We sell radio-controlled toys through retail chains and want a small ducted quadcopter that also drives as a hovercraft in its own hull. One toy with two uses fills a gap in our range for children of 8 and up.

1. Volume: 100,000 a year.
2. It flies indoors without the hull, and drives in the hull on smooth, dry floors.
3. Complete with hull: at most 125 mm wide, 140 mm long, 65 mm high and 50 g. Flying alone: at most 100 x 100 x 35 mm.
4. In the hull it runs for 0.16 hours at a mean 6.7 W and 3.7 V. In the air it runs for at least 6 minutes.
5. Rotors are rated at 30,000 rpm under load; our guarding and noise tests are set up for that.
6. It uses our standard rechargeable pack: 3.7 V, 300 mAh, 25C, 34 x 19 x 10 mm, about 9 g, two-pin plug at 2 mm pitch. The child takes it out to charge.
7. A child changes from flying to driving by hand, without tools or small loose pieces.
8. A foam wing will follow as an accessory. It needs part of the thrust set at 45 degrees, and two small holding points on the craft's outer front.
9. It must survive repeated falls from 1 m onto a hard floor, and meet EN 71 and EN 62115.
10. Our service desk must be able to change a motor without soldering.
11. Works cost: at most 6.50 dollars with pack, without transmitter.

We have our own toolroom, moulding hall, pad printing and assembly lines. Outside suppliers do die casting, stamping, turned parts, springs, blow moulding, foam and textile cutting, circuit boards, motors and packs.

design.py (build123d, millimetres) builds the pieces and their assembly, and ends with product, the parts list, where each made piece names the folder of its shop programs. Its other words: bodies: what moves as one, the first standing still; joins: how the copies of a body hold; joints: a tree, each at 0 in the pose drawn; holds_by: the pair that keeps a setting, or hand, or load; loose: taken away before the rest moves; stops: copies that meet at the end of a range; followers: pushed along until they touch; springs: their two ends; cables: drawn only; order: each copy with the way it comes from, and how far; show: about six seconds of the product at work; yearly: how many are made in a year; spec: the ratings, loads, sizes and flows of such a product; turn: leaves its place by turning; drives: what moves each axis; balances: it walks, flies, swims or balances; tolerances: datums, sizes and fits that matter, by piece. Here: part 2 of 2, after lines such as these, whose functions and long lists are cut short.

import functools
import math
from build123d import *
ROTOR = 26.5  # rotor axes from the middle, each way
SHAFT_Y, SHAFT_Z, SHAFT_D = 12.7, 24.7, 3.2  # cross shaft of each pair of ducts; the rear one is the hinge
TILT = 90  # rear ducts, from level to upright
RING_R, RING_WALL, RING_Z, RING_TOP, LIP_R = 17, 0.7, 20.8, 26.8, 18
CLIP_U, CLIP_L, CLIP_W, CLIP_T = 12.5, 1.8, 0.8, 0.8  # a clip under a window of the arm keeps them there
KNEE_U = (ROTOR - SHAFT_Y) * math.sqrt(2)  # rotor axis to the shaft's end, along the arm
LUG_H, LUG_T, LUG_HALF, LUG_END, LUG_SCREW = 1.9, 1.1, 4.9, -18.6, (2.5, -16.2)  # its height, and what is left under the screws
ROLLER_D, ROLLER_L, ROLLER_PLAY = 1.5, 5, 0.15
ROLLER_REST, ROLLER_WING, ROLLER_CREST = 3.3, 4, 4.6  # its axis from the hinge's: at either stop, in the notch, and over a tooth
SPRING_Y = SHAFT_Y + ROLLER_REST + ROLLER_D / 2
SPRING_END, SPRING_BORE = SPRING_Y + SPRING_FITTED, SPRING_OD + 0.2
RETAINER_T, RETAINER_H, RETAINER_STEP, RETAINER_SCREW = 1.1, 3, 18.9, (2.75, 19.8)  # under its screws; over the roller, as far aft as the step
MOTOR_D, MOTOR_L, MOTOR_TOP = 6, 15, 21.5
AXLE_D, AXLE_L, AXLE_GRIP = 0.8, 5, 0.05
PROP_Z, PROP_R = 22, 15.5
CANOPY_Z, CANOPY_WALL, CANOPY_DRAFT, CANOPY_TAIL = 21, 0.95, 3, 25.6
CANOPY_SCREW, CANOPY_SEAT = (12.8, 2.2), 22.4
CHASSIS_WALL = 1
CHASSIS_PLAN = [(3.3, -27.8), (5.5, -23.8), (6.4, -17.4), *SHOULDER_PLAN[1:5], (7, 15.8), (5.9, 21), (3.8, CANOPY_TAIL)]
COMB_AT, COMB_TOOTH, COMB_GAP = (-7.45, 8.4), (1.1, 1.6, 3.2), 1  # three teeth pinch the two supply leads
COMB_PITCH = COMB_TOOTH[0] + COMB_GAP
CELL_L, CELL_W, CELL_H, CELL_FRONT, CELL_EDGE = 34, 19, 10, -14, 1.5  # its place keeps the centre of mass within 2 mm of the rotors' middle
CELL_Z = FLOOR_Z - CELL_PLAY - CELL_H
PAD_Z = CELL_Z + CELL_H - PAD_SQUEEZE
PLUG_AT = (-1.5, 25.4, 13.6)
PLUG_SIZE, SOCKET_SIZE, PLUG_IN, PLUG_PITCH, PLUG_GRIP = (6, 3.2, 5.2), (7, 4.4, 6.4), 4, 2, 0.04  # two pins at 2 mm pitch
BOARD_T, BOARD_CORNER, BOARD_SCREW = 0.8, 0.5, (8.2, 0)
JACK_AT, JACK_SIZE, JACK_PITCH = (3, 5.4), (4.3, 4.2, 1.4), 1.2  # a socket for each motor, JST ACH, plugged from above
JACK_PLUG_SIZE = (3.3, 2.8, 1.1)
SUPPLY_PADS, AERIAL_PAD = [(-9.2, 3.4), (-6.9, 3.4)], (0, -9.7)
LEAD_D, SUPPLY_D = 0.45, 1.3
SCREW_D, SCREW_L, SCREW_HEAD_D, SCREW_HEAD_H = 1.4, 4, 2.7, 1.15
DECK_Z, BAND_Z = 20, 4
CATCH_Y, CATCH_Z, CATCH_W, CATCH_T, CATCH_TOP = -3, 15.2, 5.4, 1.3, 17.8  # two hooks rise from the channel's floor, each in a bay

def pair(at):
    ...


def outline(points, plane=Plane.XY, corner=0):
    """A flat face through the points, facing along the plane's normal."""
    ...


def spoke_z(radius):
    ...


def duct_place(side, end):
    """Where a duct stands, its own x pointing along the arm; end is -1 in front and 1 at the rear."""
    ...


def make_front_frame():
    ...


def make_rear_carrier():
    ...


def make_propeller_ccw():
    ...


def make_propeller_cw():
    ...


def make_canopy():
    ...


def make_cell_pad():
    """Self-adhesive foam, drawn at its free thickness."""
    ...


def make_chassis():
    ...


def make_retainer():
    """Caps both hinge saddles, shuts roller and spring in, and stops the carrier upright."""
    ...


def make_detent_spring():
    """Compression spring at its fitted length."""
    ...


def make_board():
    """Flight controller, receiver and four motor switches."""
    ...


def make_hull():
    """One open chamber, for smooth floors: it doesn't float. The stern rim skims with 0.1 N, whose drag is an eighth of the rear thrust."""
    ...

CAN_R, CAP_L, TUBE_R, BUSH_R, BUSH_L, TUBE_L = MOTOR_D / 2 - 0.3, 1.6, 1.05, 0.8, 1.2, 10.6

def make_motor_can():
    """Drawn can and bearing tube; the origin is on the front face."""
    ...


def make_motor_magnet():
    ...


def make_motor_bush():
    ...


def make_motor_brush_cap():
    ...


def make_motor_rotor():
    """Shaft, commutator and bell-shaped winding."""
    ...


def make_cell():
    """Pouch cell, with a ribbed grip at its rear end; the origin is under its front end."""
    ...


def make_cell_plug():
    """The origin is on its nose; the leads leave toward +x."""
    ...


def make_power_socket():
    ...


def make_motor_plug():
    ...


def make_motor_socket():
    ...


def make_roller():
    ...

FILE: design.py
def make_screw():
    r, head = SCREW_D / 2, SCREW_HEAD_D / 2
    with BuildPart() as part:
        revolve(outline([(0, -SCREW_L), (0.15, -SCREW_L), (r, 1.1 - SCREW_L), (r, 0), (head, 0), (head, 0.65), (head - 0.4, SCREW_HEAD_H), (0, SCREW_HEAD_H)], Plane.XZ), Axis.Z)
        with Locations((0, 0, SCREW_HEAD_H)):  # cross recess
            for turn in (0, 90):
                Box(1.5, 0.35, 1.2, rotation=(0, 0, turn), mode=Mode.SUBTRACT)
    return part.part


# ---------------------------------------------------------------- assembly
RAISED = Pos(0, SHAFT_Y, SHAFT_Z) * Rot(TILT, 0, 0) * Pos(0, -SHAFT_Y, -SHAFT_Z)
STATIONS = {  # each rotor's place, and its hand: 1 turns anticlockwise seen from above
    "front left": (Pos(ROTOR, -ROTOR, 0), -1),
    "front right": (Pos(-ROTOR, -ROTOR, 0), 1),
    "rear left": (RAISED * Pos(ROTOR, ROTOR, 0), 1),
    "rear right": (RAISED * Pos(-ROTOR, ROTOR, 0), -1),
}
HANDS = {"CW": -1, "CCW": 1}
MOTORS = {name: [place * Pos(0, 0, MOTOR_TOP) for place, hand in STATIONS.values() if hand == way] for name, way in HANDS.items()}
HUBS = [place * Pos(0, 0, PROP_Z) for place, _ in STATIONS.values()]
CORNERS = [(1, -1), (-1, -1), (1, 1), (-1, 1)]  # side and end of each station
JACKS = [Location((side * JACK_AT[0], end * JACK_AT[1], SHAFT_Z + BOARD_T), 90 - 90 * side) for side, end in CORNERS]
BUSH_ZS = (0, BUSH_L - TUBE_L)

if __name__ == "__main__":
    ccw, cw, screw, jack, plug = make_propeller_ccw(), make_propeller_cw(), make_screw(), make_motor_socket(), make_motor_plug()
    can, magnet, bush, brush_cap, rotor = make_motor_can(), make_motor_magnet(), make_motor_bush(), make_motor_brush_cap(), make_motor_rotor()
    assembly = Compound(children=[
        Pos(0, 0, 0) * make_hull(),  # Hull-1
        Pos(0, 0, 0) * make_chassis(),  # Chassis-1
        Pos(0, 0, 0) * make_canopy(),  # Canopy-1
        Pos(0, 0, 0) * make_front_frame(),  # Front duct frame-1
        RAISED * make_rear_carrier(),  # Rear duct carrier-1
        Pos(0, 0, 0) * make_retainer(),  # Hinge retainer-1
        Location((-ROLLER_L / 2, SHAFT_Y + ROLLER_REST, SHAFT_Z), (0, 90, 0)) * make_roller(),  # Detent roller-1
        Location((0, SPRING_Y, SHAFT_Z), (-90, 0, 0)) * make_detent_spring(),  # Detent spring-1
        Pos(0, 0, SHAFT_Z) * make_board(),  # Flight board-1
        *[place * jack for place in JACKS],  # Motor socket
        *[place * plug for place in JACKS],  # Motor plug
        HUBS[0] * cw,  # White propeller CW-1
        HUBS[1] * ccw,  # White propeller CCW-1
        HUBS[2] * ccw,  # Red propeller CCW-1
        HUBS[3] * cw,  # Red propeller CW-1
        *[place * can for place in MOTORS["CW"]],  # CW motor can
        *[place * magnet for place in MOTORS["CW"]],  # CW motor magnet
        *[place * Pos(0, 0, z) * bush for place in MOTORS["CW"] for z in BUSH_ZS],  # CW motor bush
        *[place * brush_cap for place in MOTORS["CW"]],  # CW motor brush cap
        *[place * rotor for place in MOTORS["CW"]],  # CW motor rotor
        *[place * can for place in MOTORS["CCW"]],  # CCW motor can
        *[place * magnet for place in MOTORS["CCW"]],  # CCW motor magnet
        *[place * Pos(0, 0, z) * bush for place in MOTORS["CCW"] for z in BUSH_ZS],  # CCW motor bush
        *[place * brush_cap for place in MOTORS["CCW"]],  # CCW motor brush cap
        *[place * rotor for place in MOTORS["CCW"]],  # CCW motor rotor
        Pos(0, 0, PAD_Z) * make_cell_pad(),  # Cell pad-1
        Pos(0, CELL_FRONT, CELL_Z) * make_cell(),  # Battery-1
        Pos(*PLUG_AT) * make_cell_plug(),  # Battery plug-1
        Pos(*PLUG_AT) * make_power_socket(),  # Power socket-1
        *[Pos(x, y, SHAFT_Z + LUG_T) * screw for x, y in pair(LUG_SCREW)],  # Screw
        *[Pos(x, y, SHAFT_Z + BOARD_T) * screw for x, y in pair(BOARD_SCREW)],  # Screw
        *[Pos(x, y, SHAFT_Z + RETAINER_T) * screw for x, y in pair(RETAINER_SCREW)],  # Screw
        *[Pos(x, y, CANOPY_SEAT - CHASSIS_WALL) * Rot(180, 0, 0) * screw for x, y in pair(CANOPY_SCREW)],  # Screw
    ])


def cable(d, finish, path, first=None, last=None):
    """A lead through (body, point) pairs, heading at each the way its neighbours lie, and at its ends as given."""
    points = [Vector(p) for _, p in path]
    legs = [b - a for a, b in zip(points, points[1:])]
    ways = [Vector(first or legs[0]), *(a / a.dot(a) + b / b.dot(b) for a, b in zip(legs, legs[1:])), Vector(last or legs[-1])]
    return {"d": d, "finish": finish, "through": [[body, [round(v, 2) for v in p], [round(v, 3) for v in w.normalized()]] for (body, _), p, w in zip(path, points, ways)]}


def motor_lead(side, end, pole, finish):
    """From the brush cap out of the window, along the arm's groove, under the shaft through the canopy's arch, up past the board's edge and in a bow to its plug."""
    swung, body = (RAISED, "rear ducts") if end > 0 else (Pos(), "core")
    opening, seat, level = side * end, MOTOR_TOP - MOTOR_L, SHAFT_Z + BOARD_T + JACK_SIZE[2] - 0.4
    lane = (0.3, -0.3)[pole] * opening
    pin = JACK_AT[1] + math.copysign(JACK_PITCH / 2, lane)
    in_duct = [(lane, 0.7, seat), (lane, 1.9, seat - 0.65), (lane, 3.4, seat - 0.35), (0.6 + lane, 4.4, seat + 1.3), (2.6 + lane, 3.8 - lane, 11), (4.7, 1.6 - lane, 14)]
    in_duct += [(6, 0.2 - lane, spoke_z(6) - 2.2), *((u, -lane, spoke_z(u) - 0.3) for u in (8.5, CLIP_U, RING_R - 1)), (KNEE_U - 0.6, -lane, SHAFT_Z - 2.7)]
    path = [(body, (swung * duct_place(side, end) * Pos(u, opening * v, z)).position) for u, v, z in in_duct]
    path += [(body, (swung * Pos(side * (SHAFT_Y - 1.3 - lane / 2), end * (SHAFT_Y - 0.5 + lane), SHAFT_Z - 2.5)).position)]
    if end > 0:
        rise = [(9.4 - lane, 14.2 + lane, 23.1), (7.9 - lane, 12.6 + lane / 2, 22.7), (7 - lane, 10.8, 23.2), (6.7 - lane, 10.1, 24.8), (6.9 - lane, 9.2, 26.3), (7.2 - lane, 7.4, level)]
    else:
        rise = [(9.2, 12.2 + lane, 22.2), (7.2, 11.6 + lane, 22.3), (6.1, 10.5 + lane, 23.4), (5.8, 10.2 + lane, 25.2), (6.3 - lane, 9, level + lane / 2), (7 - lane, 7.4, level)]
    to_plug = [(6.2 - lane, pin + 0.3, level), (JACK_AT[0] + JACK_PLUG_SIZE[0] / 2, pin, level)]
    path += [("core", (side * x, end * y, z)) for x, y, z in [*rise, *to_plug]]
    return cable(LEAD_D, finish, path, last=(-side, 0, 0))


def supply_lead(pole, finish):
    """From the board through the comb, out of the right rear arch, inboard of the level ring and down the channel into the socket."""
    (x, y), lane, z = SUPPLY_PADS[pole], (-10.1, -8.6)[pole], PLUG_AT[2] + (pole - 0.5) * PLUG_PITCH
    tail, back, drop, lying = PLUG_AT[0] + PLUG_IN - SOCKET_SIZE[0], PLUG_AT[1], (-8.8, -7.4)[pole], CANOPY_Z + SUPPLY_D / 2
    bend, slot = tail - drop, COMB_AT[0] + (pole - 0.5) * COMB_PITCH
    path = [(x, y, SHAFT_Z), ((x + slot) / 2, y + 1.2, 22.6), *((slot, COMB_AT[1] + way * COMB_TOOTH[1] / 2, lying) for way in (-1, 1)), ((slot + lane) / 2, 12, lying), (lane, 15.2, lying)]
    path += [(drop, back - 4.4, lying), (drop, back - 1.2, 20.6), (drop, back + 0.2, z + bend - 1), (drop + 0.4 * bend, back, z + 0.2 * bend), (tail, back, z)]
    return cable(SUPPLY_D, finish, [("core", p) for p in path], first=(0, 0.2, -1), last=(1, 0, 0))


def cell_lead(pole, finish):
    """From the cell's tab in a loop to its plug, so that plug and socket can be drawn out astern and parted between the fingers."""
    z, tail, back, lane = PLUG_AT[2] + (pole - 0.5) * PLUG_PITCH, PLUG_AT[0] + PLUG_SIZE[0], PLUG_AT[1], (7.7, 6)[pole]
    path = [(lane, CELL_FRONT + CELL_L, 11.2), (lane, back - 1, 10.7), (lane + 0.4, back + 3.3, 11.4), (lane + 1.2, back + 5.2, 14.4), (lane + 2.1, back + 3.3, 17.5), (lane + 2.6, back + 0.4, z + 3), (lane + 0.9, back - 0.1, z + 0.7), (tail, back, z)]
    return cable(SUPPLY_D, finish, [("core", p) for p in path], first=(0, 1, 0), last=(-1, 0, 0))


AERIAL = [(*AERIAL_PAD, SHAFT_Z + BOARD_T), (0, -10.3, 27.4), (-0.6, -12.5, 28.7), (-1.2, -17, 28.3), (-1.5, -21.6, 26.6), (-1.3, -23.6, 24.3), (-0.5, -22.6, 22.4), (0, -19.5, 22), (0, -14, 22)]


def copies(name, *numbers):
    return [f"{name}-{n}" for n in numbers]


def motor(n, piece):
    """That piece of the nth station's motor."""
    return f"{KINDS[n - 1]} motor {piece}-{(n + 1) // 2}"


def stator(n):
    last = 2 * ((n + 1) // 2)
    return [*(motor(n, piece) for piece in ("can", "magnet", "brush cap")), *copies(f"{KINDS[n - 1]} motor bush", last - 1, last)]


def motor_step(n):
    return {"put": [*stator(n), motor(n, "rotor")], "from": THRUST[n - 1], "travel": 25}


def motor_pieces(kind):
    """The two hands are two items, told apart by their leads; each turns its own way with plus on pin 1."""
    bought = f"coreless brushed DC motor 0615 {kind}, 3.7 V 0.9 A, {RPM} rpm under load, {' and '.join(LEAD_COLOURS[kind])} leads"
    return {
        f"{kind} motor can": {"bought": bought, "material": "steel", "finish": "blackened steel", "grams": 0.7},
        f"{kind} motor magnet": {"bought": bought, "material": "steel", "finish": "dark grey paint", "grams": 0.55},
        f"{kind} motor bush": {"bought": bought, "material": "sintered bronze", "finish": "bronze", "grams": 0.01},
        f"{kind} motor brush cap": {"bought": bought, "material": "PA6", "finish": "white plastic", "grams": 0.08},
        f"{kind} motor rotor": {"bought": bought, "material": "steel", "finish": "copper", "grams": 0.35},
    }


UP, DOWN, AFT = [0, 0, 1], [0, 0, -1], [0, 1, 0]
THRUST = [UP, UP, [0, -1, 0], [0, -1, 0]]
FOUR = (1, 2, 3, 4)
KINDS = [kind for _, hand in STATIONS.values() for kind, way in HANDS.items() if hand == way]
LEAD_COLOURS = {"CW": ("black", "yellow"), "CCW": ("blue", "white")}  # on pin 2 and on pin 1
PROPELLERS = ["White propeller CW-1", "White propeller CCW-1", "Red propeller CCW-1", "Red propeller CW-1"]
ROTORS = [f"{name} propeller" for name in STATIONS]
SPIN = {name: hand * 1440 for name, (_, hand) in zip(ROTORS, STATIONS.values())}
RPM = 30000  # under its propeller, at about 10 gf; it runs to 50000 unloaded
product = {
    "name": "Convertible ducted quadcopter toy drone in its hovercraft hull",
    "yearly": 100000,
    "pieces": {
        "Hull": {"folder": "hull", "material": "PP", "finish": "#4a4748 plastic"},
        "Chassis": {"folder": "chassis", "material": "ABS", "finish": "black plastic"},
        "Canopy": {"folder": "canopy", "material": "ABS", "finish": "#d0202a plastic"},
        "Front duct frame": {"folder": "front_frame", "material": "PP", "finish": "#505050 clear"},
        "Rear duct carrier": {"folder": "rear_carrier", "material": "PP", "finish": "#505050 clear"},
        "Hinge retainer": {"folder": "retainer", "material": "acetal (POM)", "finish": "black plastic"},
        "Detent spring": {"folder": "detent_spring", "material": "spring steel", "finish": "steel"},
        "Detent roller": {"bought": f"ISO2338 {ROLLER_D}x{ROLLER_L}"},
        "Cell pad": {"folder": "cell_pad", "material": "foam", "finish": "black rubber"},
        "Flight board": {"folder": "board", "material": "FR4", "finish": "green"},
        "White propeller CW": {"folder": "propeller_cw", "material": "PP", "finish": "white plastic"},
        "White propeller CCW": {"folder": "propeller_ccw", "material": "PP", "finish": "white plastic"},
        "Red propeller CW": {"folder": "propeller_cw", "material": "PP", "finish": "#b81c24 plastic"},
        "Red propeller CCW": {"folder": "propeller_ccw", "material": "PP", "finish": "#b81c24 plastic"},
        **motor_pieces("CW"),
        **motor_pieces("CCW"),
        "Motor socket": {"bought": "socket JST BM02B-ACHSS, 2 pins, 1.2 mm pitch, 2 A", "material": "PA6", "finish": "white plastic", "grams": 0.03},
        "Motor plug": {"bought": "plug JST ACHR-02V, 2 pins, 1.2 mm pitch, 2 A", "material": "PA6", "finish": "white plastic", "grams": 0.02},
        "Battery": {"bought": "LiPo pouch battery 3.7 V 0.3 Ah 25C with protection circuit", "finish": "black plastic", "grams": 8.6},
        "Battery plug": {"bought": "battery plug, 2 pins, 2 mm pitch", "material": "PA6", "finish": "white plastic", "grams": 0.15},
        "Power socket": {"bought": "battery socket, 2 pins, 2 mm pitch", "material": "PA6", "finish": "white plastic", "grams": 0.2},
        "Screw": {"bought": "TAPPING 1.4x4"},
    },
    "bodies": {
        "hull": ["Hull-1"],
        "core": [
            "Chassis-1", "Canopy-1", "Front duct frame-1", "Hinge retainer-1", "Detent spring-1", "Flight board-1", "Cell pad-1", "Battery-1", "Battery plug-1", "Power socket-1",
            *copies("Motor socket", *FOUR), *copies("Motor plug", *FOUR), *stator(1), *stator(2), *copies("Screw", *range(1, 9)),
        ],
        "rear ducts": ["Rear duct carrier-1", *stator(3), *stator(4)],
        "roller": ["Detent roller-1"],
        **{name: [motor(n, "rotor"), PROPELLERS[n - 1]] for n, name in enumerate(ROTORS, 1)},
    },
    "joins": [
        *([motor(n, "can"), "Front duct frame-1" if n < 3 else "Rear duct carrier-1", "press"] for n in FOUR),
        *([name, motor(n, "rotor"), "press"] for n, name in enumerate(PROPELLERS, 1)),
        *([f"Motor socket-{n}", "Flight board-1", "solder"] for n in FOUR),
        *([f"Motor plug-{n}", f"Motor socket-{n}", "press"] for n in FOUR),  # a friction lock
        ["Chassis-1", "Hull-1", "snap"],
        ["Battery-1", "Chassis-1", "snap"],
        ["Cell pad-1", "Chassis-1", "glue"],  # its adhesive back; squeezed 35%, it keeps the cell from rattling
        ["Battery plug-1", "Power socket-1", "press"],  # a friction lock, parted by hand; the pair hangs on its four leads
    ],
    "joints": [
        {"name": "undock", "type": "slide", "on": "hull", "moves": "core", "at": [0, CATCH_Y, DECK_Z], "axis": UP, "range": [0, 30], "loose": True},  # snaps out of the hooks, and is then free
        {"name": "rear tilt", "type": "hinge", "on": "core", "moves": "rear ducts", "at": [0, SHAFT_Y, SHAFT_Z], "axis": [1, 0, 0], "range": [-TILT, 0], "holds_by": ["Detent roller-1", "Rear duct carrier-1"]},  # by hand, out of the hull; clicks at 0, -45 and -90
        {"name": "detent", "type": "slide", "on": "core", "moves": "roller", "at": [0, SHAFT_Y + ROLLER_REST, SHAFT_Z], "axis": AFT, "range": [0, ROLLER_CREST - ROLLER_REST]},
        *({"name": name, "type": "hinge", "on": "core" if n < 2 else "rear ducts", "moves": name, "at": list(HUBS[n].position), "axis": THRUST[n]} for n, name in enumerate(ROTORS)),
    ],
    "stops": [
        {"joint": "undock", "at": 0, "between": ["Chassis-1", "Hull-1"]},
        {"joint": "rear tilt", "at": 0, "between": ["Rear duct carrier-1", "Hinge retainer-1"]},
        {"joint": "rear tilt", "at": -TILT, "between": ["Rear duct carrier-1", "Chassis-1"]},
    ],
    "followers": [{"joint": "detent", "between": ["Detent roller-1", "Rear duct carrier-1"], "toward": -1}],
    "springs": [{"copy": "Detent spring-1", "from": ["core", [0, SPRING_END, SHAFT_Z]], "to": ["roller", [0, SPRING_Y, SHAFT_Z]]}],
    "drives": [{"joint": name, "by": [motor(n, "can"), motor(n, "rotor")], "rated": 0.00055, "peak": 0.0011, "speed": 6 * RPM} for n, name in enumerate(ROTORS, 1)],
    "balances": True,  # it flies, or hovers on its air cushion
    # Rails: VBAT, 3.7 V from the cell (25C, 7.5 A) through plug and socket on 24 AWG to J1, 3.7 A at full throttle and 7.2 A for the
    # moment of a start; +3V0, 30 mA from the board's regulator, for microcontroller, motion sensor, radio and both lamps.
    # Each motor, 0.9 A and 1.8 A at its peak: pin 1 of its socket from VBAT, pin 2 from a low-side MOSFET with a flywheel diode and a shunt:
    # front left (CW) J2, Q1 and R16, front right (CCW) J3, Q2 and R17, rear left (CCW) J4, Q3 and R18, rear right (CW) J5, Q4 and R19.
    # The motion sensor is on the board, and the aerial on J6. There are no brakes or encoders. The firmware, which is no part of this
    # design, reads each shunt, keeps each motor's mean current under 1.8 A, and stops all four when one draws over 1.3 A for 0.3 s (a blocked
    # propeller), or at closed throttle, lost signal or low cell; pulling the plug cuts everything.
    "cables": [
        *(motor_lead(side, end, pole, f"{colour} plastic") for (side, end), kind in zip(CORNERS, KINDS) for pole, colour in enumerate(LEAD_COLOURS[kind])),
        *(lead(pole, f"{colour} plastic") for lead in (supply_lead, cell_lead) for pole, colour in enumerate(("red", "black"))),
        cable(LEAD_D, "white plastic", [("core", p) for p in AERIAL]),
    ],
    # The board comes with its aerial and its supply leads, which are pressed into the comb before it is set down. Each pair of ducts comes
    # with its leads turned up round the shaft; the plugs and the power socket are listed where they are put in their places
    "order": [
        {"put": ["Hull-1"]},
        {"group": "front", "steps": [{"put": ["Front duct frame-1"]}, motor_step(1), motor_step(2)]},
        {"group": "rear", "steps": [{"put": ["Rear duct carrier-1"]}, motor_step(3), motor_step(4)]},
        {"group": "board", "steps": [{"put": ["Flight board-1"]}, {"put": copies("Motor socket", *FOUR), "from": UP, "travel": 5}]},
        {"group": "quadcopter", "steps": [
            {"put": ["Chassis-1"]},
            {"put": ["Cell pad-1"], "from": DOWN, "travel": 15},
            {"put": ["@board"], "from": UP, "travel": 10},
            {"put": copies("Screw", 3, 4), "from": UP, "travel": 10},
            {"put": ["@front"], "from": UP, "travel": 30},
            {"put": copies("Screw", 1, 2), "from": UP, "travel": 10},
            {"put": ["@rear"], "from": UP, "travel": 15},
            {"put": ["Detent roller-1"], "path": [[0, 1.4, 0], [0, 0, 40]]},
            {"put": ["Detent spring-1"], "from": UP, "travel": 40},
            {"put": ["Hinge retainer-1"], "from": UP, "travel": 40},
            {"put": copies("Screw", 5, 6), "from": UP, "travel": 10},
            {"put": copies("Motor plug", *FOUR), "from": UP, "travel": 3},
            {"put": ["Canopy-1"], "turn": {"at": [0, CHASSIS_PLAN[0][1] - 0.5, CANOPY_Z], "axis": [1, 0, 0], "angle": 6}, "path": [[0, -1.2, 3], [0, -2.8, 4.5], [0, 0, 25]]},  # nose first
            {"put": copies("Screw", 7, 8), "from": DOWN, "travel": 15},
            {"put": PROPELLERS[:2], "from": UP, "travel": 10},
            {"put": PROPELLERS[2:], "from": THRUST[2], "travel": 10},
            {"put": ["Battery-1"], "from": AFT, "travel": 45},
            {"put": ["Power socket-1"], "from": AFT, "travel": 10},
            {"put": ["Battery plug-1"], "from": [1, 0, 0], "travel": 15},
        ]},
        {"put": ["@quadcopter"], "from": UP, "travel": 30},
    ],
    "show": [
        {"move": SPIN, "seconds": 2, "steady": True},
        {"move": {"undock": 30}, "seconds": 0.8},
        {"move": {"rear tilt": -TILT}, "seconds": 0.8},
        {"move": {name: 2 * turn for name, turn in SPIN.items()}, "seconds": 2, "steady": True},
        {"move": {"rear tilt": 0}, "seconds": 0.6},
        {"move": {"undock": 0}, "seconds": 0.6},
    ],
    "tolerances": {name[:-2]: {"features": [{"at": [0, 0, AXLE_L / 2], "d": AXLE_D - AXLE_GRIP, "size": [-0.03, 0.03]}]} for name in PROPELLERS},  # each bore is formed on a ground pin
    "spec": {"size": [112, 125, 57], "grams": 40, "volts": 3.7, "watts": 6.7, "run_hours": 0.16, "use": "toy", "rpm": RPM},  # watts and hours are the means on the hull
}
